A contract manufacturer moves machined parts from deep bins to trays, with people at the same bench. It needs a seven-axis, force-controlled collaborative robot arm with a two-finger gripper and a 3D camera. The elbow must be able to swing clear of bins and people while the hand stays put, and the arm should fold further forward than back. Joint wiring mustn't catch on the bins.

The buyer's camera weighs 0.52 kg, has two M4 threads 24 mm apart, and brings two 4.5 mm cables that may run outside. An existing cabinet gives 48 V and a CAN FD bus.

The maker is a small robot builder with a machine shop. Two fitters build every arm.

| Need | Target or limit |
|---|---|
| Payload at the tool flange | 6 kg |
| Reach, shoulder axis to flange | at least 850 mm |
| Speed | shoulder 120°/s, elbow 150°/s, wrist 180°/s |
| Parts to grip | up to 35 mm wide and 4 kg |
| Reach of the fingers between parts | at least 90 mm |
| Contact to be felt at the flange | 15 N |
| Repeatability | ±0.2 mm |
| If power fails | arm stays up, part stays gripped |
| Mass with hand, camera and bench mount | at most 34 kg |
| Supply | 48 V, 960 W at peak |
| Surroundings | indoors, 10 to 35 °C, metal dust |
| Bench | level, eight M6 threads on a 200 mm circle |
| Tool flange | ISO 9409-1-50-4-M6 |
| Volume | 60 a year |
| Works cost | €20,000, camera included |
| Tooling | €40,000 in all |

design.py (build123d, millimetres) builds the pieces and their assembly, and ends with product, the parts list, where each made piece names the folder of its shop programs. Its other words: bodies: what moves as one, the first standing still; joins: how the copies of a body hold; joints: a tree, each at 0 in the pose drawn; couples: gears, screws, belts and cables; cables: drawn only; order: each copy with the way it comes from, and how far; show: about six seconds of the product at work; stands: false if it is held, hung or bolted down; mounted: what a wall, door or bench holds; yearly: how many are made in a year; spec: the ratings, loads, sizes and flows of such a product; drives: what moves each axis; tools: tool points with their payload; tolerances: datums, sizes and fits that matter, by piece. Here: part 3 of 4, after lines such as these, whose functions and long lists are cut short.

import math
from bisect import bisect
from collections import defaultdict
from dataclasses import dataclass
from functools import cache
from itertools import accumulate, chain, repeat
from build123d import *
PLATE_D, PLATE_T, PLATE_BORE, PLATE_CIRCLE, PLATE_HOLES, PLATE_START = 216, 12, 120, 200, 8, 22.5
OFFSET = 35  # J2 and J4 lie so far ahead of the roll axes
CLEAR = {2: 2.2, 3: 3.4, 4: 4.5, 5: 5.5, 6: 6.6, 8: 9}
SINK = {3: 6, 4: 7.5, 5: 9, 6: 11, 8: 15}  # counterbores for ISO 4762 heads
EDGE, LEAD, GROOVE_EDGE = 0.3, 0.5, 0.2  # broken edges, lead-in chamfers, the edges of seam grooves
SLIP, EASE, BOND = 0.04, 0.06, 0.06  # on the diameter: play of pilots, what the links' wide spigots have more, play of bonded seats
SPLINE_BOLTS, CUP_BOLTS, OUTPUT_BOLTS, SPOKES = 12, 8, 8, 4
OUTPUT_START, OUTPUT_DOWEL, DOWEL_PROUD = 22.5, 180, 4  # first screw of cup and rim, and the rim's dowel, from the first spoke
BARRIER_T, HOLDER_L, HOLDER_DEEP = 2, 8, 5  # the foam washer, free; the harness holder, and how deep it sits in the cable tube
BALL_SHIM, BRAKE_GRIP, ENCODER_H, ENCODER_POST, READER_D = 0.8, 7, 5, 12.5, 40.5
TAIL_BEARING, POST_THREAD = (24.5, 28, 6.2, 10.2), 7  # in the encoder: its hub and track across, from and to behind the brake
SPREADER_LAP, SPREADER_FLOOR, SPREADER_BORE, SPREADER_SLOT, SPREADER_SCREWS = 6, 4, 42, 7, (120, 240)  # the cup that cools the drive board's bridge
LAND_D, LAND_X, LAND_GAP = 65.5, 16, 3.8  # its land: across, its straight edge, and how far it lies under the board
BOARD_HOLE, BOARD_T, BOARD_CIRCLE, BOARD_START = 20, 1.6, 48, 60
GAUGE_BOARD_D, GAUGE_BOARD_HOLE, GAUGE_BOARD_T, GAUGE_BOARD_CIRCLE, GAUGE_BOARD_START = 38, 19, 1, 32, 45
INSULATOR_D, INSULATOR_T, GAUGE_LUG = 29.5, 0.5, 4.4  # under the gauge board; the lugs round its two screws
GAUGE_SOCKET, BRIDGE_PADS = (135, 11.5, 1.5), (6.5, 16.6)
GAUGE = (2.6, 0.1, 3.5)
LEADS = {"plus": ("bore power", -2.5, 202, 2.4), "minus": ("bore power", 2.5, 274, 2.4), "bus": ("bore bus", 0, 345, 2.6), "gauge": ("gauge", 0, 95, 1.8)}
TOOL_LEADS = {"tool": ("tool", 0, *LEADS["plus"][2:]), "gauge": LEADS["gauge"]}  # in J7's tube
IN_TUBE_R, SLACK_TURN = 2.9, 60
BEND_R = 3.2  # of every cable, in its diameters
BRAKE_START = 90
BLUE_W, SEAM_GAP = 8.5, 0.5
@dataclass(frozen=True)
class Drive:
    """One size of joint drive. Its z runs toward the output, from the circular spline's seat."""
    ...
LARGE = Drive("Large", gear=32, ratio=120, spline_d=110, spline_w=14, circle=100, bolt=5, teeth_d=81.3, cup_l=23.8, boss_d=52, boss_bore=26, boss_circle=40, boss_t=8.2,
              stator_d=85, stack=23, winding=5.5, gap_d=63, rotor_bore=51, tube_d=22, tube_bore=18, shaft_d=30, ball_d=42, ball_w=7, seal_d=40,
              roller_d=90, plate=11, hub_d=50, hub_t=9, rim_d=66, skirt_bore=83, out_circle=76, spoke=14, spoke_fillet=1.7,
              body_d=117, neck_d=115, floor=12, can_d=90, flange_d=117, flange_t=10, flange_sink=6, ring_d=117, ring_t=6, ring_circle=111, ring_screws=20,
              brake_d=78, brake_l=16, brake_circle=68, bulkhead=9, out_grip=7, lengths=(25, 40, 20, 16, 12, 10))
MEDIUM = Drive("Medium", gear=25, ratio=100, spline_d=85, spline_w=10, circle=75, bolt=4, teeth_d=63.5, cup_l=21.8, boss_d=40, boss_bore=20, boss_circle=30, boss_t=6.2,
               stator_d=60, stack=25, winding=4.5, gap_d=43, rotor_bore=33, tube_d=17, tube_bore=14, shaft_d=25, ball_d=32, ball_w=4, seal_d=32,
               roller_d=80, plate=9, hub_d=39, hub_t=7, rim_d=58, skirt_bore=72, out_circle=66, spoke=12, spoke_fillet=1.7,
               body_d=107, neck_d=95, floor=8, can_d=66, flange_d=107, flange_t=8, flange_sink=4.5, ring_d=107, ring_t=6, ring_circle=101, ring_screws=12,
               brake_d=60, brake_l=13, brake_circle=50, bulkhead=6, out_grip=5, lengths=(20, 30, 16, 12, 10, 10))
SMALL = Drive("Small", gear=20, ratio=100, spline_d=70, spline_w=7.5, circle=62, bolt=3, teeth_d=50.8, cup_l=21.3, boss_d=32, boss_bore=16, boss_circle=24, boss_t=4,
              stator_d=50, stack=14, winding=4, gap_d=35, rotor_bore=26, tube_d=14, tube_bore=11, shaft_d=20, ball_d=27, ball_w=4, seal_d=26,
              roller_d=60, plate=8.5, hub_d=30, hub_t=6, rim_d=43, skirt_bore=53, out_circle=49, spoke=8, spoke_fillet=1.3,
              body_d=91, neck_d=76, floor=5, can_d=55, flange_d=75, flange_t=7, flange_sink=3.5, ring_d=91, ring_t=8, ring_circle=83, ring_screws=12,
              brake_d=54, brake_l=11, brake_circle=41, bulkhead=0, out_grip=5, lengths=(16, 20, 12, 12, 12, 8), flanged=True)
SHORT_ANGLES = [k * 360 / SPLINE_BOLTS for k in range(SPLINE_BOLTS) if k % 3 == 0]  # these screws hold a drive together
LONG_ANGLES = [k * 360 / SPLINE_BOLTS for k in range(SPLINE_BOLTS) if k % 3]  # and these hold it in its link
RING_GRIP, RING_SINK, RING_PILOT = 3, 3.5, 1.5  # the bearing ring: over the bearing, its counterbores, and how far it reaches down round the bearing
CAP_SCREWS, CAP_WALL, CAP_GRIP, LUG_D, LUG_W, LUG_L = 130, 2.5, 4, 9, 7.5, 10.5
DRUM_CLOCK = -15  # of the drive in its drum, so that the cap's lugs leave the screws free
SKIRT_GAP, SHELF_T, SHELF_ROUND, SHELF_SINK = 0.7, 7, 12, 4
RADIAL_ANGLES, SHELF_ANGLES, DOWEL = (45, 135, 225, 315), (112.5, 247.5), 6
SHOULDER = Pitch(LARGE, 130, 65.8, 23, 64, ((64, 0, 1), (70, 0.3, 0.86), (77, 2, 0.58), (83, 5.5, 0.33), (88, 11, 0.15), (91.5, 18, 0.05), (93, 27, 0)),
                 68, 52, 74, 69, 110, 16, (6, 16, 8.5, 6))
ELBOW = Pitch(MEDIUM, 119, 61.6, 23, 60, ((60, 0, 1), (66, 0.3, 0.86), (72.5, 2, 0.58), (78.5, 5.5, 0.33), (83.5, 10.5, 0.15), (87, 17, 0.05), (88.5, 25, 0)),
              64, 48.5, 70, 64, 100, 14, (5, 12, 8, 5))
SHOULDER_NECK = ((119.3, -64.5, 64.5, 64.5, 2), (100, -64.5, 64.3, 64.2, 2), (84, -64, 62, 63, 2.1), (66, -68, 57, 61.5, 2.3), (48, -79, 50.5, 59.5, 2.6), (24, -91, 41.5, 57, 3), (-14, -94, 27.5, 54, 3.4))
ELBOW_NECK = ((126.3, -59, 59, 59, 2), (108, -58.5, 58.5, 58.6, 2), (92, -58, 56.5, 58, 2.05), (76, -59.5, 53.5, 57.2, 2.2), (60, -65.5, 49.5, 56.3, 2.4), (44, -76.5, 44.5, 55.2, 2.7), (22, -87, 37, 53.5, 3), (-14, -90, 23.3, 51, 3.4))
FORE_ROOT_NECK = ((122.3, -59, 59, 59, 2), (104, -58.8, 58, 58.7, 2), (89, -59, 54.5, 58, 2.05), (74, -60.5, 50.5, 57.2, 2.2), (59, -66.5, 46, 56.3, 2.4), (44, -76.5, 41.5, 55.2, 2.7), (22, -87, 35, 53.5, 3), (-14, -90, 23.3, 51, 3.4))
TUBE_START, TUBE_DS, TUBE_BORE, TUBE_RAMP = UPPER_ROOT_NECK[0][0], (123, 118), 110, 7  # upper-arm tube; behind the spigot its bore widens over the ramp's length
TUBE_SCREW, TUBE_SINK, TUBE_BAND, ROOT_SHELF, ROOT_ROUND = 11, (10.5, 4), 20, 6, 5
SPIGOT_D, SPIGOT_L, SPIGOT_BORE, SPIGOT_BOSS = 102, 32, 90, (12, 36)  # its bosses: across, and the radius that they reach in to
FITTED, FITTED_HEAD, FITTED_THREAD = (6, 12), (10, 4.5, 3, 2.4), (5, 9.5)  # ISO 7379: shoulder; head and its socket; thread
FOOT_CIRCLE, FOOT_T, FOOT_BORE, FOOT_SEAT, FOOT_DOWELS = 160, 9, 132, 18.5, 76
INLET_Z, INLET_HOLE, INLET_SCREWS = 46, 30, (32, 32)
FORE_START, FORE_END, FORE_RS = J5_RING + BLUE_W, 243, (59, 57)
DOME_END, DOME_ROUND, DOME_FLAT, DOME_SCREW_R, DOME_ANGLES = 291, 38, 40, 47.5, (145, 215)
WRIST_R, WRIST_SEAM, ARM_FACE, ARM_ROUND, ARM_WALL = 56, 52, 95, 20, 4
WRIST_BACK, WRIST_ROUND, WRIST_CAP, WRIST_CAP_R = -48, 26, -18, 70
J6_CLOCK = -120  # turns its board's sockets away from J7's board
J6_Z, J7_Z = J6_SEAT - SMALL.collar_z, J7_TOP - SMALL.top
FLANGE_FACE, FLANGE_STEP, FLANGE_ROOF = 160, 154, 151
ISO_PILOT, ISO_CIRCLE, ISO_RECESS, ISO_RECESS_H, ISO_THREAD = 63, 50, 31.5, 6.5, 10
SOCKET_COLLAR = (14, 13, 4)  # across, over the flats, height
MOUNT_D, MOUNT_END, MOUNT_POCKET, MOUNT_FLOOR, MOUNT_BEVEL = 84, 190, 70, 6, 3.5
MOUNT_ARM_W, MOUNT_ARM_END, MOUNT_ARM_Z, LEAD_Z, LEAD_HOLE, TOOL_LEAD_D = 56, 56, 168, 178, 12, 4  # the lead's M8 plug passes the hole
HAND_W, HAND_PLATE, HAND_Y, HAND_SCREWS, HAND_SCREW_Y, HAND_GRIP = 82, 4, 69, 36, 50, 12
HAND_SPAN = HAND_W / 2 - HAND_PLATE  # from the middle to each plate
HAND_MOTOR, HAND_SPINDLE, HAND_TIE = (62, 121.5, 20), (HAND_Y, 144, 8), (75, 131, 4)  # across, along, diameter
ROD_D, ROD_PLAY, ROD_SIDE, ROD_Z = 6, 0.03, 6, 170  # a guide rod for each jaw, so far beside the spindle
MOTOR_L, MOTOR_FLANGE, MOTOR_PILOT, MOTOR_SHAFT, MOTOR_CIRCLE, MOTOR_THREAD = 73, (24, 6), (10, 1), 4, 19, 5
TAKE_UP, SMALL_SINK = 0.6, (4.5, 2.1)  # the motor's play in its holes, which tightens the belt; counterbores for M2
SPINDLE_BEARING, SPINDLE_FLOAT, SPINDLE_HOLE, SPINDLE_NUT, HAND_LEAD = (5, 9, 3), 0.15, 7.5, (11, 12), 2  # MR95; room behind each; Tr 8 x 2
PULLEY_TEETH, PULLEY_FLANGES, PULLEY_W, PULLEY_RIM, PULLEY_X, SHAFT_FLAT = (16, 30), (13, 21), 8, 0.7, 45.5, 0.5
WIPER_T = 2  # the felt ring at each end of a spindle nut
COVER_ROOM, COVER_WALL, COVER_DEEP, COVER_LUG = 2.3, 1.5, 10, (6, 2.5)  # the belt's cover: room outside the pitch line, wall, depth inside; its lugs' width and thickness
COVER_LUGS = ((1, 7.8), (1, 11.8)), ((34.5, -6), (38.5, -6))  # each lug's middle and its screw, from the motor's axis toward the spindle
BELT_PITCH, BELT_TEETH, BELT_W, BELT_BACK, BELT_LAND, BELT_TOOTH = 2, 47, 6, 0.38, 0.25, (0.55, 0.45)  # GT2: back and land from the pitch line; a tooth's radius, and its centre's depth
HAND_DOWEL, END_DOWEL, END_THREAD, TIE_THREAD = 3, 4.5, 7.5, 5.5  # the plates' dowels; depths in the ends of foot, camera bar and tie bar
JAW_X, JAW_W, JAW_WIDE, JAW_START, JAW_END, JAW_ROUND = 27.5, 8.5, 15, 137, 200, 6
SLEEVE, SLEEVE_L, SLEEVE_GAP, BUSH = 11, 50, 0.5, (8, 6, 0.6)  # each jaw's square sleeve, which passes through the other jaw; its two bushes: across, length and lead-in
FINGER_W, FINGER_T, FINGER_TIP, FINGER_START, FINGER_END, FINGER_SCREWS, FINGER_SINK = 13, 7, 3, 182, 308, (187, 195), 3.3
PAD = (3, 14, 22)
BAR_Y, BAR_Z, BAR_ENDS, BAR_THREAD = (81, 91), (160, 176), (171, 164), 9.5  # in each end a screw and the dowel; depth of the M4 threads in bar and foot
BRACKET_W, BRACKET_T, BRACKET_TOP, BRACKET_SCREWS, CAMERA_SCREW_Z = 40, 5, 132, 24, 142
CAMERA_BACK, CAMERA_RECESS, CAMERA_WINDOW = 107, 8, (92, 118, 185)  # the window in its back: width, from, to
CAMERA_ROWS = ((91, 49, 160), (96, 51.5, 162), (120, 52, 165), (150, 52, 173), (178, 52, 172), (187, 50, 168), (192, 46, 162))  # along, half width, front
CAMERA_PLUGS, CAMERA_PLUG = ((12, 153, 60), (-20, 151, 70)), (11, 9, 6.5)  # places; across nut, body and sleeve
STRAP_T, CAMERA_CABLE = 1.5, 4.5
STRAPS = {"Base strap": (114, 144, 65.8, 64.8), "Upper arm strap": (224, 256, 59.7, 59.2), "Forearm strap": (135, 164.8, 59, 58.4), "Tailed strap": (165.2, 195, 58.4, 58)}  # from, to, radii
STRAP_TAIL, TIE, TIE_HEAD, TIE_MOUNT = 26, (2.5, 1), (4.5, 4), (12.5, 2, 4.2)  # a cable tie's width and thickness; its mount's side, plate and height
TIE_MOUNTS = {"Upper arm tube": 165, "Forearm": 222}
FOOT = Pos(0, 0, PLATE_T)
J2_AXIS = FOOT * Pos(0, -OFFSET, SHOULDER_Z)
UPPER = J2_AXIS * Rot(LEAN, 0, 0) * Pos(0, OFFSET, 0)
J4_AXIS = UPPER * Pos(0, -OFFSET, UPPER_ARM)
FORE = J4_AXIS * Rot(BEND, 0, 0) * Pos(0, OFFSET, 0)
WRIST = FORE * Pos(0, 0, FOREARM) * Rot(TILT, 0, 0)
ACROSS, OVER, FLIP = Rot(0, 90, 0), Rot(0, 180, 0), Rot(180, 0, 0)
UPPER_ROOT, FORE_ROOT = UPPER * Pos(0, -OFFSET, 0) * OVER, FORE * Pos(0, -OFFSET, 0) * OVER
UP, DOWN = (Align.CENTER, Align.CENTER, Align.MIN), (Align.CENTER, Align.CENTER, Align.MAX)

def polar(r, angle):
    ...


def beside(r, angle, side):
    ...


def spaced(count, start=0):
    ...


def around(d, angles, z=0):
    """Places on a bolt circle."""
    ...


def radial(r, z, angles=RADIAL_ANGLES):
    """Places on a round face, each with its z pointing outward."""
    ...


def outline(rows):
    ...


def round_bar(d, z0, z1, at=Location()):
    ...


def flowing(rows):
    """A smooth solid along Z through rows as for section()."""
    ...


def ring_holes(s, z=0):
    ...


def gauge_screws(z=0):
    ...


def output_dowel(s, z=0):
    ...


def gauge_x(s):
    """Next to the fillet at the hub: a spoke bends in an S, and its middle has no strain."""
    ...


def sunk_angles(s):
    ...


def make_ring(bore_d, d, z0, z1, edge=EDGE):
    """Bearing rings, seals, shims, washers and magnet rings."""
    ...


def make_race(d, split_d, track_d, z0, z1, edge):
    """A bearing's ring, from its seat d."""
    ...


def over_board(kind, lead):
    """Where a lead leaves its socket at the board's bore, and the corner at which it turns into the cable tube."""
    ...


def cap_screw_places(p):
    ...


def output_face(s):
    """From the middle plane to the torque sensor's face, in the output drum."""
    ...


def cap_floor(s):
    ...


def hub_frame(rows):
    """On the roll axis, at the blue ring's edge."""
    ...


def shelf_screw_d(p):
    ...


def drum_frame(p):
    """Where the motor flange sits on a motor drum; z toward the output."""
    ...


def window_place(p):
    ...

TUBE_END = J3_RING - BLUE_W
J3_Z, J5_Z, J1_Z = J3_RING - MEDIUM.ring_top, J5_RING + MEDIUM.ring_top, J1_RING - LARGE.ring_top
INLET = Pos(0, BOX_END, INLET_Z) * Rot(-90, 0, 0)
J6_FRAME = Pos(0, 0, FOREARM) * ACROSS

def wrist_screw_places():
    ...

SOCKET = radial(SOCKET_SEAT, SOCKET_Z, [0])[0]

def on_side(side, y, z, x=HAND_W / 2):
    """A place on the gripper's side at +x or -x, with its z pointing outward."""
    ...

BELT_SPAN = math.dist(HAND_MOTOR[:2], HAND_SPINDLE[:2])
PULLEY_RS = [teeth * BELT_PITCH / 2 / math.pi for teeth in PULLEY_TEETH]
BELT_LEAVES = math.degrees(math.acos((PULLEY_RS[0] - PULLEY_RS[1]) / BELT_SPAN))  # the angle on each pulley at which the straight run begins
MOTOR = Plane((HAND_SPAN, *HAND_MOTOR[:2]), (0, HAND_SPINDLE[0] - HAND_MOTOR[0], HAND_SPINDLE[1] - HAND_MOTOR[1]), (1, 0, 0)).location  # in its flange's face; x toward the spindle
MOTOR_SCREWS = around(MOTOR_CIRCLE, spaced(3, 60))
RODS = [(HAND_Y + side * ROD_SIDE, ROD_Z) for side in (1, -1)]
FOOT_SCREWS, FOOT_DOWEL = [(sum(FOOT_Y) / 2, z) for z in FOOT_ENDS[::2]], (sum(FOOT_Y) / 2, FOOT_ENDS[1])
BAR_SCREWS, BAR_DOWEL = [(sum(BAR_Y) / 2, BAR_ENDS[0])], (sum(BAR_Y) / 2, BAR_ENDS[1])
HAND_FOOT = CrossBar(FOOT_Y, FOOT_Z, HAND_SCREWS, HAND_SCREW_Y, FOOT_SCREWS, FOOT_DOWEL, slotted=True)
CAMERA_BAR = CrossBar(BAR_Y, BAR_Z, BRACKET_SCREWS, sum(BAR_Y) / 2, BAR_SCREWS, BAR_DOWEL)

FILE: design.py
def make_gripper_motor():
    """Planetary stage, motor, encoder and driver in one case; its flange's face is z = 0."""
    (flange, flange_l), (pilot, pilot_l), d = MOTOR_FLANGE, MOTOR_PILOT, HAND_MOTOR[2]
    with BuildPart() as motor:
        revolve(outline([(0, -MOTOR_L), (d, -MOTOR_L, LEAD), (d, -flange_l), (flange, -flange_l, EDGE), (flange, 0, EDGE), (pilot, 0), (pilot, pilot_l, EDGE), (0, pilot_l)]), Axis.Z)
        with Locations((0, 0, pilot_l)):
            Hole((MOTOR_SHAFT + SLIP) / 2, 2 * flange_l)
        with Locations(*MOTOR_SCREWS):
            Hole(2 / 2, MOTOR_THREAD)
    return motor.part


def shaft_flat(d, end):
    """What the flat under a pulley takes off a shaft that ends at z = end."""
    return Solid.make_box(d, d, PULLEY_W + LEAD, Plane((d / 2 - SHAFT_FLAT, -d / 2, end - PULLEY_W - LEAD)))


def make_gripper_motor_shaft():
    start, end = -MOTOR_FLANGE[1], PULLEY_X + PULLEY_W / 2 + LEAD - HAND_SPAN
    with BuildPart() as shaft:
        revolve(outline([(0, start), (MOTOR_SHAFT, start), (MOTOR_SHAFT, end, EDGE), (0, end)]), Axis.Z)
        add(shaft_flat(MOTOR_SHAFT, end), mode=Mode.SUBTRACT)
    return shaft.part


def make_gripper_spindle():
    """Its journals are k5."""
    d, journal, far, end = HAND_SPINDLE[2], SPINDLE_BEARING[0] + 0.005, -HAND_SPAN - SPINDLE_BEARING[2] - LEAD, PULLEY_X + PULLEY_W / 2 + LEAD
    with BuildPart() as spindle:
        revolve(outline([(0, far), (journal, far, EDGE), (journal, -HAND_SPAN), (d - 2, -HAND_SPAN), (d, 1 - HAND_SPAN), (d, HAND_SPAN - 1), (d - 2, HAND_SPAN), (journal, HAND_SPAN), (journal, end, EDGE), (0, end)]), Axis.Z)
        add(shaft_flat(SPINDLE_BEARING[0], end), mode=Mode.SUBTRACT)
    return spindle.part


def make_spindle_nut():
    return make_ring(HAND_SPINDLE[2] + 0.1, SPINDLE_NUT[0], -SPINDLE_NUT[1], 0)


def make_nut_wiper():
    """Its bore of 7 is drawn as the spindle stretches it."""
    return make_ring(HAND_SPINDLE[2], SPINDLE_NUT[0], 0, WIPER_T, 0)


def make_spindle_bearing_ring(outer):
    bore_d, d, width = SPINDLE_BEARING
    return make_race(d if outer else bore_d, bore_d + 1.4, d - 1.4, 0, width, 0.15)


def make_guide_bush():
    """Rolled from strip; it is sold oversize, and drawn as its H7 housing closes it."""
    d, length, lead = BUSH
    with BuildPart() as bush:
        Cylinder(d / 2, length, align=UP)
        chamfer(bush.edges().filter_by(GeomType.CIRCLE), lead, lead * math.tan(math.radians(20)), reference=bush.faces().filter_by(GeomType.CYLINDER)[0])
        Hole(ROD_D / 2)
        chamfer(bush.edges().filter_by(GeomType.CIRCLE).filter_by(lambda e: abs(e.radius - ROD_D / 2) < 0.01), GROOVE_EDGE)
        with Locations((0, -d / 2, 0)):
            Box(0.1 + 0.008 * d, d, 3 * length, mode=Mode.SUBTRACT)  # the joint
    return bush.part


def make_pulley(k, shaft):
    """0: the motor's, 1: the spindle's. A groove and the bore's flat lie at +x."""
    with BuildPart() as pulley:
        with BuildSketch():
            Circle(PULLEY_RS[k] - BELT_LAND)
            with PolarLocations(PULLEY_RS[k] - BELT_TOOTH[1], PULLEY_TEETH[k]):
                Circle(BELT_TOOTH[0] + 0.05, mode=Mode.SUBTRACT)
        extrude(amount=PULLEY_W / 2, both=True)
        with Locations(*[(0, 0, side * (PULLEY_W - PULLEY_RIM) / 2) for side in (1, -1)]):
            Cylinder(PULLEY_FLANGES[k] / 2, PULLEY_RIM)
        with BuildSketch():
            Circle((shaft + SLIP) / 2)
            with Locations(((shaft + SLIP) / 2 - SHAFT_FLAT, 0)):
                Rectangle(shaft, shaft, align=(Align.MIN, Align.CENTER), mode=Mode.SUBTRACT)
        extrude(amount=PULLEY_W / 2, both=True, mode=Mode.SUBTRACT)
    return pulley.part


def belt_loop(out):
    """The belt's way, so far outside its pitch line; it starts on the straight run from the motor's pulley."""
    small, large = ([Vector(x, 0) + Vector(*polar(r + out, a)) for a in (BELT_LEAVES, far, -BELT_LEAVES)] for r, x, far in zip(PULLEY_RS, (0, BELT_SPAN), (180, 0)))
    return Wire([Edge.make_line(small[0], large[0]), Edge.make_three_point_arc(*large), Edge.make_line(large[2], small[2]), Edge.make_three_point_arc(*small[::-1])])


def make_belt_cover():
    """Keeps dust off the belt and fingers out of it; z from the drive plate's outer face."""
    wide, thick = COVER_LUG
    with BuildPart() as cover:
        extrude(Face(belt_loop(COVER_ROOM + COVER_WALL)), COVER_DEEP + COVER_WALL, (0, 0, 1))
        chamfer(cover.edges().group_by(Axis.Z)[-1], 1)
        with BuildSketch():
            for lug in COVER_LUGS:
                SlotCenterPoint(*lug, wide)
        extrude(amount=thick)
        extrude(Face(belt_loop(COVER_ROOM)), COVER_DEEP, (0, 0, 1), mode=Mode.SUBTRACT)
        with Locations(*[screw for _, screw in COVER_LUGS]):
            Hole(CLEAR[2] / 2)
    return cover.part


def make_gripper_belt():
    pitch_line = belt_loop(0)
    with BuildPart() as belt:
        with BuildSketch():
            add(Face(belt_loop(BELT_BACK), [belt_loop(-BELT_LAND)]))
            with Locations(*[pitch_line @ (k / BELT_TEETH) + (pitch_line % (k / BELT_TEETH)).rotate(Axis.Z, -90) * BELT_TOOTH[1] for k in range(BELT_TEETH)]):
                Circle(BELT_TOOTH[0])
        extrude(amount=BELT_W / 2, both=True)
    return belt.part


@cache
def jaw_profile():
    """The upright with its sleeve, seen along Y."""
    with BuildSketch(Plane.XZ) as side:
        with Locations((JAW_W, JAW_START)):
            Rectangle(JAW_W, JAW_END - JAW_START, align=(Align.MAX, Align.MIN))
        with Locations((JAW_W, ROD_Z)):
            Rectangle(SLEEVE_L, SLEEVE, align=(Align.MAX, Align.CENTER))
        fillet([v for v in side.vertices() if abs(v.X) < 0.01 and abs(v.Y - ROD_Z) < SLEEVE], JAW_ROUND)
    return side.sketch


def make_gripper_jaw():
    """x = 0 is the face that the finger is screwed to. The sleeve is long, so that the finger's lever doesn't jam it on its rod."""
    inner = ROD_SIDE - SLEEVE / 2
    with BuildPart() as jaw:
        extrude(jaw_profile(), JAW_WIDE / 2, both=True)
        with Locations((JAW_W, ROD_SIDE, ROD_Z)):
            Box(SLEEVE_L, SLEEVE, SLEEVE, align=(Align.MAX, Align.CENTER, Align.CENTER))
        with Locations((0, inner, ROD_Z)):  # room for the other jaw's sleeve
            Box(SLEEVE_L, JAW_WIDE, JAW_END - JAW_START, align=(Align.MAX, Align.MAX, Align.CENTER), mode=Mode.SUBTRACT)
            Box(2 * JAW_W, JAW_WIDE, SLEEVE + 2 * SLEEVE_GAP, align=(Align.CENTER, Align.MAX, Align.CENTER), mode=Mode.SUBTRACT)
        for d, places in ((SPINDLE_NUT[0] + BOND, [(0, HAND_SPINDLE[1])]), (BUSH[0], [(ROD_SIDE, ROD_Z)]), (3, [(0, z) for z in FINGER_SCREWS])):
            with Locations(*[on_side(1, *place, JAW_W) for place in places]):
                Hole(d / 2)
    return jaw.part


@cache
def finger_profile():
    """Flat on the side that grips, and tapered outside from the jaw to the tip."""
    with BuildSketch(Plane.XZ) as side:
        Polygon((FINGER_START, 0), (JAW_END + 2, 0), (FINGER_END - PAD[2], FINGER_T - FINGER_TIP), (FINGER_END, FINGER_T - FINGER_TIP), (FINGER_END, FINGER_T), (FINGER_START, FINGER_T), align=None)
    return side.sketch


def make_finger():
    with BuildPart() as finger:
        extrude(finger_profile(), FINGER_W / 2, both=True)
        with Locations(*[(x, 0, FINGER_T) for x in FINGER_SCREWS]):
            CounterBoreHole(CLEAR[3] / 2, SINK[3] / 2, FINGER_SINK)
    return finger.part


def make_finger_pad():
    """A rubber sleeve over the fingertip."""
    middle = FINGER_T - FINGER_TIP / 2
    with BuildPart() as pad:
        with BuildSketch(Plane.YZ.offset(FINGER_END - PAD[2] + 1)):
            with Locations((0, middle)):
                RectangleRounded(FINGER_W + 2, FINGER_TIP + PAD[0], 1.2)
        extrude(amount=PAD[2])
        with Locations((FINGER_END, 0, middle)):
            Box(PAD[2], FINGER_W, FINGER_TIP, align=(Align.MAX, Align.CENTER, Align.CENTER), mode=Mode.SUBTRACT)
    return pad.part


@cache
def bracket_profile():
    back, under = CAMERA_BACK + CAMERA_RECESS, BAR_Z[1] + BRACKET_T
    with BuildSketch() as side:
        Polygon((BAR_Y[0], BAR_Z[1]), (back - BRACKET_T, BAR_Z[1]), (back - BRACKET_T, BRACKET_TOP), (back, BRACKET_TOP), (back, under), (BAR_Y[0], under), align=None)
        fillet(side.vertices().sort_by_distance((back - BRACKET_T, BAR_Z[1], 0))[0], 8)
    return side.sketch

def make_camera_bracket():
    with BuildPart() as bracket:
        extrude(Plane.YZ * bracket_profile(), BRACKET_W / 2, both=True)
        with Locations(*[(x, sum(BAR_Y) / 2, BAR_Z[1]) for x in (-BRACKET_SCREWS / 2, BRACKET_SCREWS / 2)]):
            Hole(CLEAR[4] / 2)
        with Locations(*[Pos(x, CAMERA_BACK, CAMERA_SCREW_Z) * Rot(90, 0, 0) for x in (-BRACKET_SCREWS / 2, BRACKET_SCREWS / 2)]):
            Hole(CLEAR[4] / 2)
    return bracket.part


def make_camera():
    """A silver hood round projector and lens, which look along the tool."""
    turned = Rot(0, 0, 90)
    with BuildPart() as camera:
        add(turned * flowing([(z, -w, w, CAMERA_BACK - 24, front, CAMERA_BACK + 6, 3, 3.2) for z, w, front in CAMERA_ROWS]))
        split(bisect_by=Plane.XZ.offset(-CAMERA_BACK), keep=Keep.BOTTOM)
        with BuildSketch(Plane.XZ.offset(-CAMERA_BACK)):
            with Locations((0, sum(CAMERA_WINDOW[1:]) / 2)):
                RectangleRounded(CAMERA_WINDOW[0], CAMERA_WINDOW[2] - CAMERA_WINDOW[1], 5)
        extrude(amount=-CAMERA_RECESS, mode=Mode.SUBTRACT)
        with Locations(*[Pos(x, CAMERA_BACK + CAMERA_RECESS, z) * Rot(90, 0, 0) for x in (-36, 36) for z in (CAMERA_WINDOW[1] + 8, CAMERA_WINDOW[2] - 18)]):  # screw heads
            Cylinder(2.75, 2, align=UP)
        with Locations(*[(x, 135, CAMERA_ROWS[-1][0]) for x in (-22, 22)]):
            Cylinder(11, 4, align=DOWN, mode=Mode.SUBTRACT)
        (nut, body, sleeve), top = CAMERA_PLUG, CAMERA_ROWS[0][0]
        for x, y, z in CAMERA_PLUGS:
            plug = [(0, z), (sleeve, z, LEAD), (sleeve, z + 7), (body, z + 7, 1), (body, top - 6), (nut, top - 6, LEAD), (nut, top + 3), (0, top + 3)]
            revolve(Pos(x, y) * outline(plug), Axis((x, y, 0), (0, 0, 1)))
        add([round_bar(4, CAMERA_BACK, CAMERA_BACK + CAMERA_RECESS + 9, Pos(x, 0, CAMERA_SCREW_Z) * Rot(-90, 0, 0)) for x in (-BRACKET_SCREWS / 2, BRACKET_SCREWS / 2)], mode=Mode.SUBTRACT)
    return camera.part


def make_base_connector():
    # The panel socket for supply, stop lines, bus and earth and its plug as one piece; shell and screws earth the base
    with BuildPart() as plug:
        with BuildSketch():
            RectangleRounded(INLET_SCREWS[0] + 9, INLET_SCREWS[1] + 9, 4)
        extrude(amount=3)
        with GridLocations(*INLET_SCREWS, 2, 2):
            Hole(CLEAR[3] / 2)
        revolve(outline([(0, -9), (INLET_HOLE - 0.6, -9, 1), (INLET_HOLE - 0.6, 1), (34, 1), (34, 12), (38, 12, 1), (38, 30, 1), (33, 30), (33, 48), (22, 56), (22, 62, 1), (0, 62)]), Axis.Z)
    return plug.part


def make_cable_tie():
    """Pulled tight round the camera's two cables, which lie side by side along x."""
    long, (width, thick) = 2 * CAMERA_CABLE - 0.2, TIE
    with BuildPart() as tie:
        with BuildSketch():
            SlotOverall(long + 2 * thick, CAMERA_CABLE + 2 * thick)
            SlotOverall(long, CAMERA_CABLE, mode=Mode.SUBTRACT)
        extrude(amount=width / 2, both=True)
        with Locations((0, CAMERA_CABLE / 2, 0)):
            Box(TIE_HEAD[0], TIE_HEAD[1], TIE_HEAD[0], align=(Align.CENTER, Align.MIN, Align.CENTER))
    return tie.part


def make_tie_mount():
    """Self-adhesive; its foam pad follows the tube, which lies at -y."""
    side, plate, high = TIE_MOUNT
    with BuildPart() as mount:
        Box(side, 2 * plate, side)
        Box(side / 2, high, side / 2, align=(Align.CENTER, Align.MIN, Align.CENTER))
        with Locations((0, plate, 0)):
            Box(side, TIE[1] + 0.2, TIE[0] + 0.5, align=(Align.CENTER, Align.MIN, Align.CENTER), mode=Mode.SUBTRACT)
        with Locations((0, -FORE_RS[0], 0)):
            Cylinder(FORE_RS[0], side, mode=Mode.SUBTRACT)
    return mount.part


def make_strap(z0, z1, r0, r1, tail=0):
    """A hook-and-loop band round a tube and the camera's two cables, which lie at +y; its loose end stands off at -y."""
    def band(z, r, extra):
        reach, small = r + CAMERA_CABLE / 2 - 2, CAMERA_CABLE + 1.5
        turn = math.degrees(math.acos((r - small) / reach))
        big = [(*polar(r + extra, 90 + a), z) for a in (turn, 180, -turn)]
        tip = [Vector(0, reach, z) + Vector(*polar(small + extra, 90 + a)) for a in (-turn, 0, turn)]
        return Wire([Edge.make_three_point_arc(*big), Edge.make_line(big[2], tip[0]), Edge.make_three_point_arc(*tip), Edge.make_line(tip[2], big[0])])

    with BuildPart() as strap:
        add(Solid.make_loft([band(z0, r0, STRAP_T), band(z1, r1, STRAP_T)], ruled=True))
        if tail:
            with Locations(Pos(0, -r1, z0) * Rot(0, 0, -12)):
                Box(tail, STRAP_T, z1 - z0, align=(Align.MIN, Align.MAX, Align.MIN))
        add(Solid.make_loft([band(z0, r0, 0), band(z1, r1, 0)], ruled=True), mode=Mode.SUBTRACT)
    return strap.part


# ================================================================ where each copy sits, what it moves with, and the order of assembly
PLACES, BODIES, JOINS, GROUPS = defaultdict(list), defaultdict(list), [], []


def point(frame, x=0, y=0, z=0):
    return [round(v, 3) for v in (frame * Pos(x, y, z)).position]


def way(frame, x=0, y=0, z=0):
    return [round(v, 6) for v in ((frame * Pos(x, y, z)).position - frame.position).normalized()]


def fit(name, at, body):
    """Enters one copy of a piece, and gives the copy's name."""
    PLACES[name].append(at)
    BODIES[body].append(f"{name}-{len(PLACES[name])}")
    return BODIES[body][-1]


def put(copies, frame, side=1, travel=40):
    """A step of assembly, along the frame's z."""
    return {"put": [copies] if isinstance(copies, str) else copies, "from": way(frame, z=side), "travel": travel}


def screwed(size, length, frame, places, body, kind="Screw"):
    """A step that drives screws whose heads all look the same way. All but cap screws get thread lock; those with a short grip come coated."""
    return put([fit(f"{kind} M{size}x{length}", frame * at, body) for at in places], frame * places[0], travel=length + 4)


def group(name, *steps):
    GROUPS.append({"group": name, "steps": [{"put": [steps[0]]}, *steps[1:]]})
    return "@" + name


def joined(how, *pairs):
    JOINS.extend([a, b, how] for a, b in pairs)


@dataclass
class RobotJoint:
    """One joint: its drive's frame on the housing's link, and the same frame on the output's link."""
    name: str
    s: Drive
    at: Location
    out: Location
    housing: str
    output: str

    def build(self):
        s, at, out, fixed, moving, rotor_body = self.s, self.at, self.out, self.housing, self.output, f"{self.name} rotor"
        on = lambda name, body=fixed: fit(f"{s.name} {name}", out if body == moving else at, body)
        back = lambda d, angles, z: [place * FLIP for place in around(d, angles, z)]
        ball = lambda z: [fit(f"{s.name} ball bearing {ring} ring", at * Pos(0, 0, z), body) for ring, body in (("outer", fixed), ("inner", rotor_body))]

        shaft, self.rotor = on("rotor shaft", rotor_body), on("motor rotor", rotor_body)
        rotor = group(f"{self.name} rotor group", shaft, put(self.rotor, at, -1, 70))
        shield, seal, front, rear = on("front shield"), on("shaft seal"), ball(s.front_ball), ball(s.rear_ball)
        shielded = group(f"{self.name} shield", shield, put(seal, at, 1, 10), put(front, at, -1, 12))

        sensor, self.cup, tube = on("torque sensor", moving), on("reducer flexspline", moving), on("cable tube", moving)
        roller = [on("crossed roller bearing outer ring"), on("crossed roller bearing inner ring", moving)]
        gauges = [fit("Strain gauge", out * Rot(0, 0, a) * Pos(gauge_x(s), side * (s.spoke + GAUGE[1]) / 2, s.hub_z + s.hub_t / 2), moving) for a in spaced(SPOKES) for side in (1, -1)]
        film, self.gauge_board = fit("Gauge board insulator", out * Pos(0, 0, s.hub_z + s.hub_t), moving), fit("Gauge board", out * Pos(0, 0, s.gauge_board_z), moving)
        dowel = fit(f"Dowel {s.bolt}x{s.lengths[5]}", out * output_dowel(s, s.face + DOWEL_PROUD - s.lengths[5]), moving)
        self.board_at = at * Pos(0, 0, s.board_z) * FLIP
        barrier, v_ring = fit(f"{s.name} grease barrier", out * Pos(0, 0, s.hub_z - BARRIER_T), moving), on("V-ring", moving)
        holder = fit(f"{s.name} harness holder", at * Pos(0, 0, s.hub_z + s.hub_t - HOLDER_DEEP) * FLIP, moving)
        output = group(f"{self.name} output", sensor, put(dowel, out, 1, 10), put(gauges, out, 1, 12), put(roller, out, -1, 20), put(on("lock ring", moving), out, -1, 10),
                       put(barrier, out, -1, 20), put(on("friction shim", moving), out, -1, 20),
                       put(self.cup, out, -1, 20), put(tube, out, -1, 50), screwed(s.bolt, s.lengths[2], out, back(s.boss_circle, spaced(CUP_BOLTS, OUTPUT_START), s.tube_z), moving),
                       put(v_ring, out, -1, 105), put(film, out, 1, 10), put(self.gauge_board, out, 1, 10), screwed(2, 6, out, gauge_screws(s.gauge_board_z + GAUGE_BOARD_T), moving))
        self.ring, lip = on("bearing ring"), on("output seal")
        ringed = group(f"{self.name} ring", self.ring, put(lip, at, 1, 10))

        self.case, self.stator, self.wave = on("motor housing"), on("motor stator"), on("reducer wave generator", rotor_body)
        motor = group(f"{self.name} motor", self.case, put(on("bearing shim"), at, 1, 70), put(rear, at, 1, 70), put(self.stator, at, 1, 60), put(rotor, at, 1, 100),
                      put(shielded, at, 1, 35), put(self.wave, at, 1, 20))
        brake, magnet, behind = [on("brake body"), on("brake disc", rotor_body)], on("motor encoder ring", rotor_body), Pos(0, 0, s.brake_z) * FLIP
        encoder = [fit("Encoder reader", at * behind, fixed), fit(f"{s.name} output encoder ring", out * behind, moving)]
        ring_screws = around(s.ring_circle, SHORT_ANGLES, s.ring_top - RING_SINK) if s.flanged else ring_holes(s, s.roller_top + RING_GRIP)
        # The circular spline is meshed with the cup while that is round and in sight. Then the wave generator is turned in by the free rotor shaft, and the brake comes last.
        steps = [on("bearing housing"), put(on("roller bearing shim"), at, 1, 15), put(output, at, 1, 135), put(ringed, at, 1, 15), screwed(3, s.lengths[4], at, ring_screws, fixed),
                 put(on("reducer circular spline"), at, -1, 100), put(motor, at, -1, 100), screwed(s.bolt, s.lengths[0], at, back(s.circle, sunk_angles(s), s.seat + s.flange_sink), fixed),
                 put(brake, at, -1, 30), screwed(3, 12, at, back(s.brake_circle, spaced(3, BRAKE_START), s.back - BRAKE_GRIP), fixed), put(magnet, at, -1, 15), put(on("output shim", moving), out, 1, 10)]
        board, grommet, way_in = fit(s.board.name, self.board_at, fixed), fit(f"{self.name} board grommet" if s.flanged else "Board grommet", self.board_at, fixed), 15 if s.flanged else 145
        boards = [put(board, at, -1, way_in), screwed(3, 20, at, back(BOARD_CIRCLE, spaced(3, BOARD_START), s.board_z - BOARD_T), fixed)]
        self.gripped = [put(grommet, at, -1, way_in), put(holder, out, 1, 20)]  # once the loom is threaded and plugged
        # Shaft seals are drawn as fitted, without their oversize
        joined("press", (seal, shield), (lip, self.ring), (front[0], shield), (front[1], shaft), (rear[1], shaft), (self.wave, shaft), (v_ring, tube), (holder, tube), (grommet, board), (dowel, sensor))
        joined("glue", (self.rotor, shaft), (magnet, shaft), (encoder[1], tube), (self.stator, self.case), (shield, self.case), (barrier, sensor), (film, sensor), *[(gauge, sensor) for gauge in gauges])

        if s.flanged:
            mount = screwed(3, s.lengths[1], at, around(s.ring_circle, LONG_ANGLES, s.ring_top - RING_SINK), fixed)
            return [put(group(f"{self.name} drive", *steps, put(encoder, at, -1, way_in), *boards, *self.gripped), at, 1, 105), mount]
        spreader, pad = fit(f"{s.name} heat spreader", at * behind, fixed), fit("Thermal pad", self.board_at * Pos(0, 0, -LAND_GAP), fixed)
        joined("glue", (pad, spreader))
        steps += [put(spreader, at, -1, 35), screwed(3, 10, at * behind, around(BOARD_CIRCLE, SPREADER_SCREWS, SPREADER_FLOOR), fixed)]
        mount = screwed(s.bolt, s.lengths[1], at, back(s.circle, LONG_ANGLES, s.seat - s.bulkhead), fixed)
        return [put(group(f"{self.name} drive", *steps), at, 1, 125), mount, put(encoder, at, -1, way_in), put(pad, at, -1, way_in), *boards]

    def output_screws(self):
        s = self.s
        return screwed(s.bolt, s.lengths[3], self.out, around(s.out_circle, spaced(OUTPUT_BOLTS, OUTPUT_START), s.top + s.out_grip), self.output)

    def blue_ring(self, z, seat):
        ring = fit(f"{self.s.name} blue ring", self.at * Pos(0, 0, z), self.housing)
        joined("glue", (ring, seat))
        return put(ring, self.at, 1, 65)

    def roll_hub(self, p):
        at = self.out * Pos(0, 0, self.s.ring_top)
        hub, dowel = fit(f"{self.s.name} roll hub", at, self.output), fit("Dowel 6x14", at * Pos(-shelf_screw_d(p) / 2, 0, p.hub_h - 7.5), self.output)
        joined("press", (dowel, hub))
        return [self.blue_ring(self.s.ring_top, self.ring), put(hub, at, 1, 12), self.output_screws(), put(dowel, at, 1, 12)]

    def skirt_screws(self, p, rows):
        at, (size, length, height, depth) = self.out * Pos(0, 0, self.s.ring_top), p.radial
        return [*[screwed(size, length, at, [place], self.output, "Thread lock screw") for place in radial(rows[0][2] - depth, height)],
                screwed(4, 10, at, around(shelf_screw_d(p), SHELF_ANGLES, p.hub_h + SHELF_T - SHELF_SINK), self.output, "Thread lock screw")]


def pitch_axis(name, p, motor_side, driven_side, housing, output):
    s = p.drive
    return RobotJoint(name, s, motor_side * drum_frame(p) * Pos(0, 0, -s.seat), driven_side * ACROSS * Pos(0, 0, output_face(s) - s.top), housing, output)


def capped(name, p, frame, body):
    return [put(fit(name, frame, body), frame * ACROSS, 1, 30), screwed(3, 10, frame * ACROSS, [Pos(u, v, p.seam + CAP_GRIP) for u, v in cap_screw_places(p)], body, "Cap screw")]


def bushed(p, frame, body, link):
    joined("press", (bush := fit("Window bush", frame * ACROSS * Pos(*window_place(p), cap_floor(p.drive) + 1), body), link))
    return put(bush, frame * ACROSS, 1, 20)


J1 = RobotJoint("J1", LARGE, FOOT * Pos(0, 0, J1_Z) * Rot(0, 0, 180), FOOT * Pos(0, 0, J1_Z), "base", "shoulder")
J2 = pitch_axis("J2", SHOULDER, J2_AXIS, UPPER_ROOT, "shoulder", "upper arm")
J3 = RobotJoint("J3", MEDIUM, UPPER * Pos(0, 0, J3_Z), UPPER * Pos(0, 0, J3_Z), "upper arm", "elbow")
J4 = pitch_axis("J4", ELBOW, J4_AXIS, FORE_ROOT, "elbow", "forearm root")
J5 = RobotJoint("J5", MEDIUM, FORE * Pos(0, 0, J5_Z) * OVER, FORE * Pos(0, 0, J5_Z) * OVER, "forearm", "forearm root")
J6 = RobotJoint("J6", SMALL, WRIST * ACROSS * Pos(0, 0, J6_Z) * Rot(0, 0, J6_CLOCK), FORE * J6_FRAME * Pos(0, 0, J6_Z), "wrist", "forearm")
J7 = RobotJoint("J7", SMALL, WRIST * Pos(0, 0, J7_Z) * Rot(0, 0, -90), WRIST * Pos(0, 0, J7_Z), "wrist", "flange")
AXES = (J1, J2, J3, J4, J5, J6, J7)

plate = fit("Mounting plate", Location(), "base")
foot_dowels = [fit("Dowel 6x14", at, "base") for at in around(2 * FOOT_DOWELS, (0, 180), PLATE_T - 8)]
joined("press", *[(dowel, plate) for dowel in foot_dowels])
base = group("base group", fit("Base", FOOT, "base"), *J1.build(), *J1.gripped, put(fit("Base connector", FOOT * INLET, "base"), FOOT * INLET, 1, 15),
             screwed(3, 10, FOOT * INLET, [Pos(0, 0, 3) * at for at in GridLocations(*INLET_SCREWS, 2, 2).local_locations], "base"))
shoulder_steps = [*J1.roll_hub(SHOULDER), put(fit("Shoulder housing", J2_AXIS, "shoulder"), FOOT, 1, 30), *J1.skirt_screws(SHOULDER, SHOULDER_NECK),
                  *J2.build(), J2.blue_ring(LARGE.seat + BLUE_W, J2.case), put(fit("Upper arm root", UPPER_ROOT, "upper arm"), J2.out, 1, 135), J2.output_screws()]
upper_tube = group("upper arm group", fit("Upper arm tube", UPPER, "upper arm"), *J3.build(), *J3.gripped)
elbow_steps = [put(upper_tube, UPPER, 1, SPIGOT_L + 10), *[put(fit("Thread lock fitted screw", UPPER * at, "upper arm"), UPPER * at, 1, 25) for at in radial(TUBE_DS[0] / 2 - TUBE_SINK[1] - FITTED[1], TUBE_START + TUBE_SCREW)],
               *J3.roll_hub(ELBOW), put(fit("Elbow housing", J4_AXIS, "elbow"), UPPER, 1, 30), *J3.skirt_screws(ELBOW, ELBOW_NECK), *J4.build(), J4.blue_ring(MEDIUM.seat + BLUE_W, J4.case)]
forearm_casting = fit("Forearm", FORE, "forearm")
forearm = group("forearm group", forearm_casting, *J5.build(), *J5.gripped, *J5.roll_hub(ELBOW), put(fit("Forearm root", FORE_ROOT, "forearm root"), J5.out, 1, 30), *J5.skirt_screws(ELBOW, FORE_ROOT_NECK))
wrist = group("wrist group", fit("Wrist housing", WRIST, "wrist"), *J6.build(), *J7.build())
# Dome and wrist cap stay off until the looms from J5 to J6 and on to J7 are plugged.
cover_steps = [put(fit("Forearm dome", FORE, "forearm"), FORE, 1, 20), screwed(3, 10, FORE, around(2 * DOME_SCREW_R, DOME_ANGLES, FORE_END + CAP_GRIP), "forearm", "Cap screw"),
               put(fit("Wrist cap", WRIST, "wrist"), WRIST * ACROSS, -1, 35), screwed(3, 10, WRIST * ACROSS, [Pos(u, v, WRIST_CAP - CAP_GRIP) * FLIP for u, v in wrist_screw_places()], "wrist", "Cap screw")]
panel = fit("Wrist panel", FORE * J6_FRAME * Pos(0, 0, ARM_FACE), "forearm")
joined("snap", (panel, forearm_casting))
wrist_steps = [put(forearm, J4.out, 1, 130), J4.output_screws(), put(wrist, J6.out, -1, 30), J6.output_screws(), put(panel, J6.out, 1, 12), *cover_steps,
               *J2.gripped, *J4.gripped, bushed(SHOULDER, UPPER_ROOT, "upper arm", "Upper arm root-1"), bushed(ELBOW, FORE_ROOT, "forearm root", "Forearm root-1"),
               *capped("Shoulder cap", SHOULDER, J2_AXIS, "shoulder"), *capped("Shoulder cap", SHOULDER, UPPER_ROOT, "upper arm"),
               *capped("Elbow cap", ELBOW, J4_AXIS, "elbow"), *capped("Elbow cap", ELBOW, FORE_ROOT, "forearm root")]

flange, flange_dowel = fit("Tool flange", WRIST, "flange"), fit("Dowel 6x14", WRIST * Pos(0, ISO_CIRCLE / 2, FLANGE_FACE - 6.5), "flange")
mount, lead_grommet = fit("Tool mount", WRIST, "flange"), fit("Lead grommet", WRIST * Pos(0, 0, LEAD_Z) * Rot(90, 0, 0), "flange")
stopper, coupler, PLUG = fit("Flange stopper", WRIST, "flange"), fit("Lead coupler", WRIST * Pos(0, 0, FLANGE_ROOF), "flange"), WRIST * SOCKET * Pos(0, 0, SOCKET_COLLAR[2])
joined("press", (flange_dowel, mount), (lead_grommet, mount), (stopper, flange))
joined("glue", (coupler, stopper))
socketed = group("flange group", flange, put(fit("Tool socket", WRIST * SOCKET, "flange"), PLUG, 1, 12))
coupled = group("stopper group", stopper, put(coupler, WRIST, -1, 10))
pinned = group("mount group", mount, put(flange_dowel, WRIST, -1, 20))
JAWS = {side: WRIST * Pos(0, HAND_Y) * Rot(0, 0, turn) * Pos(JAW_X, 0) for side, turn in (("left jaw", 0), ("right jaw", 180))}
# Each pulley, and its shaft with it, is turned so that its grooves take the belt's teeth.
HAND_X, BELT_RUN = WRIST * ACROSS, BELT_SPAN * math.sin(math.radians(BELT_LEAVES))
MOTOR_SHAFT_AT = WRIST * MOTOR * Rot(0, 0, BELT_LEAVES)
SPINDLE_AT = WRIST * MOTOR * Pos(BELT_SPAN, 0, -HAND_SPAN) * Rot(0, 0, BELT_LEAVES + math.degrees(BELT_RUN / PULLEY_RS[1]))
spindle, jaws, nuts, wiped_nuts, bushed_jaws, finger_steps = fit("Gripper spindle", SPINDLE_AT, "spindle"), [], [], [], [], []
for (side, at), hand in zip(JAWS.items(), ("Right-hand", "Left-hand")):
    jaws.append(fit("Gripper jaw", at, side))
    nut_at = at * on_side(1, 0, HAND_SPINDLE[1], JAW_W - LEAD - WIPER_T)
    nuts.append(fit(f"{hand} spindle nut", nut_at, side))
    wipers = [fit("Nut wiper", nut_at * Pos(0, 0, z), side) for z in (0, -SPINDLE_NUT[1] - WIPER_T)]
    joined("glue", *[(wiper, nuts[-1]) for wiper in wipers])
    wiped_nuts.append(put(group(f"{hand} nut group", nuts[-1], put(wipers[0], nut_at, 1, 5), put(wipers[1], nut_at, -1, 5)), nut_at, 1, 32))
    ends = [at * on_side(end, ROD_SIDE, ROD_Z, x) for end, x in ((1, JAW_W - EDGE), (-1, SLEEVE_L - JAW_W - EDGE))]
    bushes = [fit("Guide bush", end * Pos(0, 0, -BUSH[1]), side) for end in ends]
    bushed_jaws.append(group(f"{side} group", jaws[-1], *[put(bush, end, 1, 10) for bush, end in zip(bushes, ends)]))
    blade = at * Rot(0, -90, 0)
    finger, pad = fit("Finger", blade, side), fit("Finger pad", blade, side)
    joined("press", *[(bush, jaws[-1]) for bush in bushes])
    joined("glue", (pad, finger), (nuts[-1], jaws[-1]))  # the nut with retaining compound, once both jaws stand alike from the middle
    finger_steps += [put(finger, at, 1, 30), screwed(3, 10, blade, [Pos(x, 0, FINGER_T - FINGER_SINK) for x in FINGER_SCREWS], side), put(pad, at, 1, 30)]
seats = [WRIST * on_side(side, *HAND_SPINDLE[:2], HAND_SPAN) for side in (1, -1)]
bearings = [[fit(f"Spindle bearing {ring} ring", at, body) for ring, body in (("outer", "flange"), ("inner", "spindle"))] for at in seats]
carriage = group("carriage group", bushed_jaws[0], put(group("spindle group", spindle, *wiped_nuts), HAND_X, -1, 90), put(bushed_jaws[1], HAND_X, -1, 60), *[put(rings, at, 1, 16) for rings, at in zip(bearings, seats)])


def cross_bar(name, bar):
    """With a dowel pressed into each end."""
    piece, ends = fit(name, WRIST, "flange"), [WRIST * on_side(side, *bar.dowel, HAND_SPAN - END_DOWEL) for side in (1, -1)]
    dowels = [fit("Dowel 3x8", at, "flange") for at in ends]
    joined("press", *[(dowel, piece) for dowel in dowels])
    return group(f"{name.lower()} group", piece, *[put(dowel, at, 1, 10) for dowel, at in zip(dowels, ends)])


def plate_screws(side):
    return [screwed(3, 10, WRIST, [on_side(side, *place) for place in FOOT_SCREWS + BAR_SCREWS], "flange"), screwed(2, 6, WRIST, [on_side(side, *HAND_TIE[:2], HAND_W / 2 - SMALL_SINK[1])], "flange")]


drive_plate, end_plate = fit("Gripper drive plate", WRIST, "flange"), fit("Gripper end plate", WRIST, "flange")
rods = [fit("Guide rod", WRIST * on_side(1, *place, 0), "flange") for place in RODS]
hand_motor = [fit("Gripper motor", WRIST * MOTOR, "flange"), fit("Gripper motor shaft", MOTOR_SHAFT_AT, "gripper motor")]
pulleys = [fit("Motor pulley", MOTOR_SHAFT_AT * Pos(0, 0, PULLEY_X - HAND_SPAN), "gripper motor"), fit("Spindle pulley", SPINDLE_AT * Pos(0, 0, PULLEY_X), "spindle")]
belt = fit("Gripper belt", WRIST * MOTOR * Pos(0, 0, PULLEY_X - HAND_SPAN), "flange")
joined("press", *[(inner, spindle) for _, inner in bearings])
joined("glue", *[(rod, side) for rod in rods for side in (drive_plate, end_plate)], *zip(pulleys, (hand_motor[1], spindle)))  # retaining compound; the flats carry the pulleys' torque
# The belt goes on with its pulleys; the motor is then drawn back in its holes until the belt is taut, and screwed tight.
gripper = group("gripper group", drive_plate, put(rods, HAND_X, -1, 10), put(hand_motor, HAND_X, -1, 20),
                screwed(2, 6, WRIST * MOTOR, [Pos(0, 0, HAND_PLATE - SMALL_SINK[1]) * at for at in MOTOR_SCREWS], "flange"), put(carriage, HAND_X, -1, 95),
                put(cross_bar("Gripper foot", HAND_FOOT), HAND_X, -1, 10), put(cross_bar("Camera bar", CAMERA_BAR), HAND_X, -1, 10),
                put(fit("Gripper tie bar", WRIST * on_side(1, *HAND_TIE[:2], 0), "flange"), HAND_X, -1, 10), *plate_screws(1), put(end_plate, HAND_X, -1, 10), *plate_screws(-1),
                put(pulleys, HAND_X, 1, 12), {"put": [belt], "in_place": "wound"},
                put(fit("Belt cover", WRIST * MOTOR * Pos(0, 0, HAND_PLATE), "flange"), HAND_X, 1, 15),
                screwed(2, 6, WRIST * MOTOR, [Pos(*screw, HAND_PLATE + COVER_LUG[1]) for _, screw in COVER_LUGS], "flange"))
pair = lambda pitch, y, z: [Pos(x, y, z) for x in (-pitch / 2, pitch / 2)]
camera = group("camera group", fit("Camera", WRIST, "flange"), put(fit("Camera bracket", WRIST, "flange"), WRIST * Rot(90, 0, 0), 1, 15),
               screwed(4, 12, WRIST, [at * Rot(90, 0, 0) for at in pair(BRACKET_SCREWS, CAMERA_BACK + CAMERA_RECESS - BRACKET_T, CAMERA_SCREW_Z)], "flange"))
tool_steps = [put(socketed, WRIST, 1, 15), J7.output_screws(), put(coupled, WRIST, 1, 20),
              put(pinned, WRIST, 1, 15), screwed(6, 14, WRIST, around(ISO_CIRCLE, RADIAL_ANGLES, FLANGE_FACE + MOUNT_FLOOR), "flange"),
              put(gripper, WRIST * Rot(-90, 0, 0), 1, 30), screwed(4, 20, WRIST, pair(HAND_SCREWS, HAND_SCREW_Y, MOUNT_ARM_Z + HAND_GRIP), "flange"),
              put(lead_grommet, WRIST * Rot(90, 0, 0), 1, 12), put(fit("Tool plug", PLUG, "flange"), PLUG, 1, 10), *finger_steps,
              put(camera, WRIST * Rot(-90, 0, 0), 1, 30), screwed(4, 12, WRIST, pair(BRACKET_SCREWS, sum(BAR_Y) / 2, BAR_Z[1] + BRACKET_T), "flange")]
straps = [fit(name, frame, body) for name, frame, body in zip(STRAPS, (FOOT, UPPER, FORE, FORE), ("base", "upper arm", "forearm", "forearm"))]
joined("tie", *zip(straps, ("Base-1", "Upper arm tube-1", forearm_casting, forearm_casting)))  # wrapped round and closed by hook and loop


def tie_mount(link, frame, body, z0, z1, r0, r1):
    """On the back of a link whose cone runs from r0 to r1."""
    z, slope = TIE_MOUNTS[link], (r0 - r1) / (z1 - z0)
    at = frame * Pos(0, r0 - slope * (z - z0), z) * Rot(math.degrees(math.atan(slope)), 0, 0)
    joined("glue", (stuck := fit("Tie mount", at, body), f"{link}-1"))
    return put(stuck, at * Rot(-90, 0, 0), 1, 10)


mount_steps = [tie_mount("Upper arm tube", UPPER, "upper arm", TUBE_START + TUBE_BAND, TUBE_END, *(d / 2 for d in TUBE_DS)), tie_mount("Forearm", FORE, "forearm", FORE_START, FORE_END, *FORE_RS)]
ORDER = [{"put": [plate]}, put(foot_dowels, FOOT, 1, 12), put(base, FOOT, 1, 30), screwed(8, 30, FOOT, around(FOOT_CIRCLE, RADIAL_ANGLES, FOOT_SEAT), "base"),
         *shoulder_steps, *elbow_steps, *wrist_steps, *tool_steps, *mount_steps, *[{"put": [strap], "in_place": "wound"} for strap in straps]]


# ================================================================ cables
# The controller feeds four lines of 48 V in at the base connector. They run from board to board through the cable tubes, beside the CAN FD bus (1 ms cycle).
#   power: 15 A lasting and 17 A in peaks, to which the controller holds it, behind a slow 15 A fuse and the contactor; it feeds the bridges and the tool only. The controller has the braking resistor.
#   logic: 2 A fuse, always on. Each board makes 12 V, 0.3 A and 3.3 V, 0.25 A of it, for processor, encoders and gauge board.
#   run: 2 A fuse. Without it a transistor on each board cuts the gate drivers' 12 V, whatever the processor does; that reads the line by a divider of its own.
#   brake: 2 A fuse; it alone feeds the brake coils, so a motor that is driven backward can't hold them open.
# The stop button's two-channel timer relay gives a stop of category 1: the motors slow the arm at once, the brake line opens after 0.3 s, and power and run after 0.4 s.
# So the springs have shut the brakes before the torque is off.
# To free someone, a hold-to-run button on the controller gives back the brake line alone, and the chosen joint is moved by hand.
# At each joint:
#   motor: three-phase bridge, 100 V, by three cores; 11 A rms lasting and 22 A at peak on the drive board, 3.5 and 9 A on the wrist board
#     The drive board's 6.6 W pass thermal pad and heat spreader into the motor housing, at about 2 K/W; the wrist board's 2 W need only its copper.
#   brake: a low-side switch pulses it with 24 V for 0.1 s, then holds it with 12 V, a quarter of its rated power; by the brake lead
#     When pulses or brake line end, the coil runs down against a clamp of 32 V, in 15 ms at most.
#   thermistors: analogue inputs; the motor's by its lead, and one beside the bridge
#   motor and output encoder: SPI, by the encoder lead
#   torque sensor: a full bridge of gauges on the gauge board's 24-bit converter, 2,000 samples a second; SPI, by the gauge lead through the cable tube
# The controller and J7's board end the bus with 120 ohm. J6's board has a 10 A fuse for the wrist.
# Gripper: 48 V, 0.75 A behind a self-resetting 1.1 A fuse, and an RS-485 line of its own, from J7's board by the tool socket to the driver in its motor.
# Camera: 12 V, 2 A and USB from its own computer, by the two cables strapped outside.
# The looms come finished and tested, and their keyed plugs pass the cable tubes. The wrist's drives are plugged up on the bench; only the link from J6 to J7 is made under the cap.
# J7's tool lead ends in a small plug, which is joined to the tool socket's pigtail through the opening in the flange.
CABLES = []


def on(body, frame, *places):
    """Corners of a cable's way, fast to one body."""
    return [(body, (frame * Pos(*place)).position) for place in places]


def lay(d, finish, corners_, radii=()):
    """Enters a cable that runs straight from corner to corner, and round each on an arc; radii: of the first corners, where they are wider than the least."""
    spots = [spot for _, spot in corners_]
    ways = [(b - a).normalized() for a, b in zip(spots, spots[1:])]
    wants = [0, *(r * math.tan(math.radians(u.get_angle(v)) / 2) for u, v, r in zip(ways, ways[1:], chain(radii, repeat(BEND_R * d)))), 0]
    room = [min(1, (b - a).length / (p + q or 1)) for a, b, p, q in zip(spots, spots[1:], wants, wants[1:])]
    through = [(corners_[0][0], spots[0], ways[0])]
    for k in range(1, len(spots) - 1):
        back = wants[k] * min(room[k - 1], room[k])
        for spot, along in ((spots[k] - ways[k - 1] * back, ways[k - 1]), (spots[k] + ways[k] * back, ways[k])):
            if (spot - through[-1][1]).length > 0.6 and (spot - spots[-1]).length > 0.6:
                through.append((corners_[k][0], spot, along))
    through.append((corners_[-1][0], spots[-1], ways[-1]))
    CABLES.append({"d": d, "finish": finish, "through": [[body, [round(v, 2) for v in spot], [round(v, 4) for v in along]] for body, spot, along in through]})


def rim_corner(j, socket, d, side=0):
    """Where a lead turns, out beyond its plug."""
    angle, r, _, plug = j.s.board.sockets[socket]
    return beside(max(r + plug + BEND_R * d, j.s.rear_d / 2 + 1 + d), angle, side)


def at_rim(j, socket, d, side=0):
    """From a socket's mouth out over the board's rim."""
    angle, r, height, _ = j.s.board.sockets[socket]
    return on(j.housing, j.board_at, (*beside(r, angle, side), BOARD_T + height), (*rim_corner(j, socket, d, side), BOARD_T + height))

def through_tube(j, lead, past):
    """From a socket at the board's bore through the cable tube, and so far past the sensor's hub. Between grommet and holder the lead winds to and fro: that is its slack."""
    s, row = j.s, (LEADS | TOOL_LEADS)[lead]
    *_, turn, d = row
    spot, far = polar(IN_TUBE_R, turn), s.board_z - s.hub_z - s.hub_t
    first, last, loose = -BEND_R * d - 3, far + HOLDER_DEEP + HOLDER_L + 3, s.tube_bore / 2 - d / 2 - 0.6
    wound = lambda share, way_round: (*polar(loose, turn + way_round * SLACK_TURN), first + (last - first) * share)
    return (on(j.housing, j.board_at, *over_board(s.board, row), (*spot, first), wound(0.3, 1))
            + on(j.output, j.board_at, wound(0.7, -1), (*spot, last), (*spot, far - past)))


def drive_leads(j):
    s, kind = j.s, j.s.board
    coil, notch = s.stator_d / 2 - 2.6, s.board_z - s.wall_z - 2.7
    phases = [("motor", kind.phase_d, finish, 1 + 2.3 * k, kind.phase_pitch * k) for k, finish in ((-1, "#e06a10 plastic"), (0, "yellow plastic"), (1, "blue plastic"))]
    for socket, d, finish, side, pin in (*phases, ("thermistor", 1, "white plastic", -3.6, 0)):
        clear = max(coil + BEND_R * d + 0.3, s.rear_d / 2 + d)
        lay(d, finish, on(j.housing, j.board_at, (coil, side, notch), (clear, side, notch), (clear, side, notch + 11), (*rim_corner(j, socket, d, pin), -8)) + at_rim(j, socket, d, pin)[::-1])
    angle, brake = kind.sockets["brake"][0], -ENCODER_POST - 3
    out = max(s.brake_d / 2 + 5, math.hypot(*rim_corner(j, "brake", 1.2)))
    lay(1.2, "black plastic", on(j.housing, j.board_at, (*polar(s.brake_d / 2, angle), brake), (*polar(out, angle), brake)) + at_rim(j, "brake", 1.2)[::-1])
    reader = TAIL_BEARING[2] + 1 - ENCODER_POST
    lay(1, "grey plastic", on(j.housing, j.board_at, (*polar(READER_D / 2, kind.sockets["encoder"][0]), reader), (*rim_corner(j, "encoder", 1), reader)) + at_rim(j, "encoder", 1)[::-1])
    (angle, r, height), top = GAUGE_SOCKET, s.gauge_board_z + GAUGE_BOARD_T
    lay(LEADS["gauge"][3], "grey plastic", through_tube(j, "gauge", INSULATOR_T + GAUGE_BOARD_T + height) + on(j.output, j.out, (*polar(r, angle), top + height)))
    x, y = gauge_x(s) + GAUGE[0] / 2, s.spoke / 2 + 0.4
    lay(0.4, "white plastic", on(j.output, j.out, (x, y, s.hub_z + s.hub_t / 2), (max(x, GAUGE_BOARD_D / 2) + 0.5, y, top + 0.3), (*polar(BRIDGE_PADS[1], BRIDGE_PADS[0]), top + 0.3)))


def under_shelf(p, rows, frame, body, side):
    """In a neck: from over the roll hub, out from under the shelf and up toward the drum."""
    hub = hub_frame(rows).position.Z
    return on(body, frame, (24 + side, OFFSET + side, hub + 10), (26 + side, OFFSET + side, hub + 36))


def round_motor(j, frame, socket, d, pin, x):
    """In a motor drum: round the motor to a socket at the rim."""
    r, (u, v) = j.s.can_d / 2 + 6, rim_corner(j, socket, d, pin)
    end = math.degrees(math.atan2(v, u)) + DRUM_CLOCK
    turns = [(*polar(r, end - a), x) for a in (75, 45, 20)] + [(*polar(max(r - 2, math.hypot(u, v)), end), x + 10)]
    return on(j.housing, frame * ACROSS, *turns) + at_rim(j, socket, d, pin)[::-1]


def over_bulkhead(j, p, frame, lead, side):
    """Out of a pitch joint's tube, across the room under the cap, and back through the window."""
    past, (u, v) = 15.5 + side * 0.5, window_place(p)
    x = output_face(j.s) - j.s.plate + j.s.hub_t + past
    return through_tube(j, lead, past) + on(j.output, frame * ACROSS, (u, v + side, x), (u, v + side, 28))


for j in AXES:
    drive_leads(j)
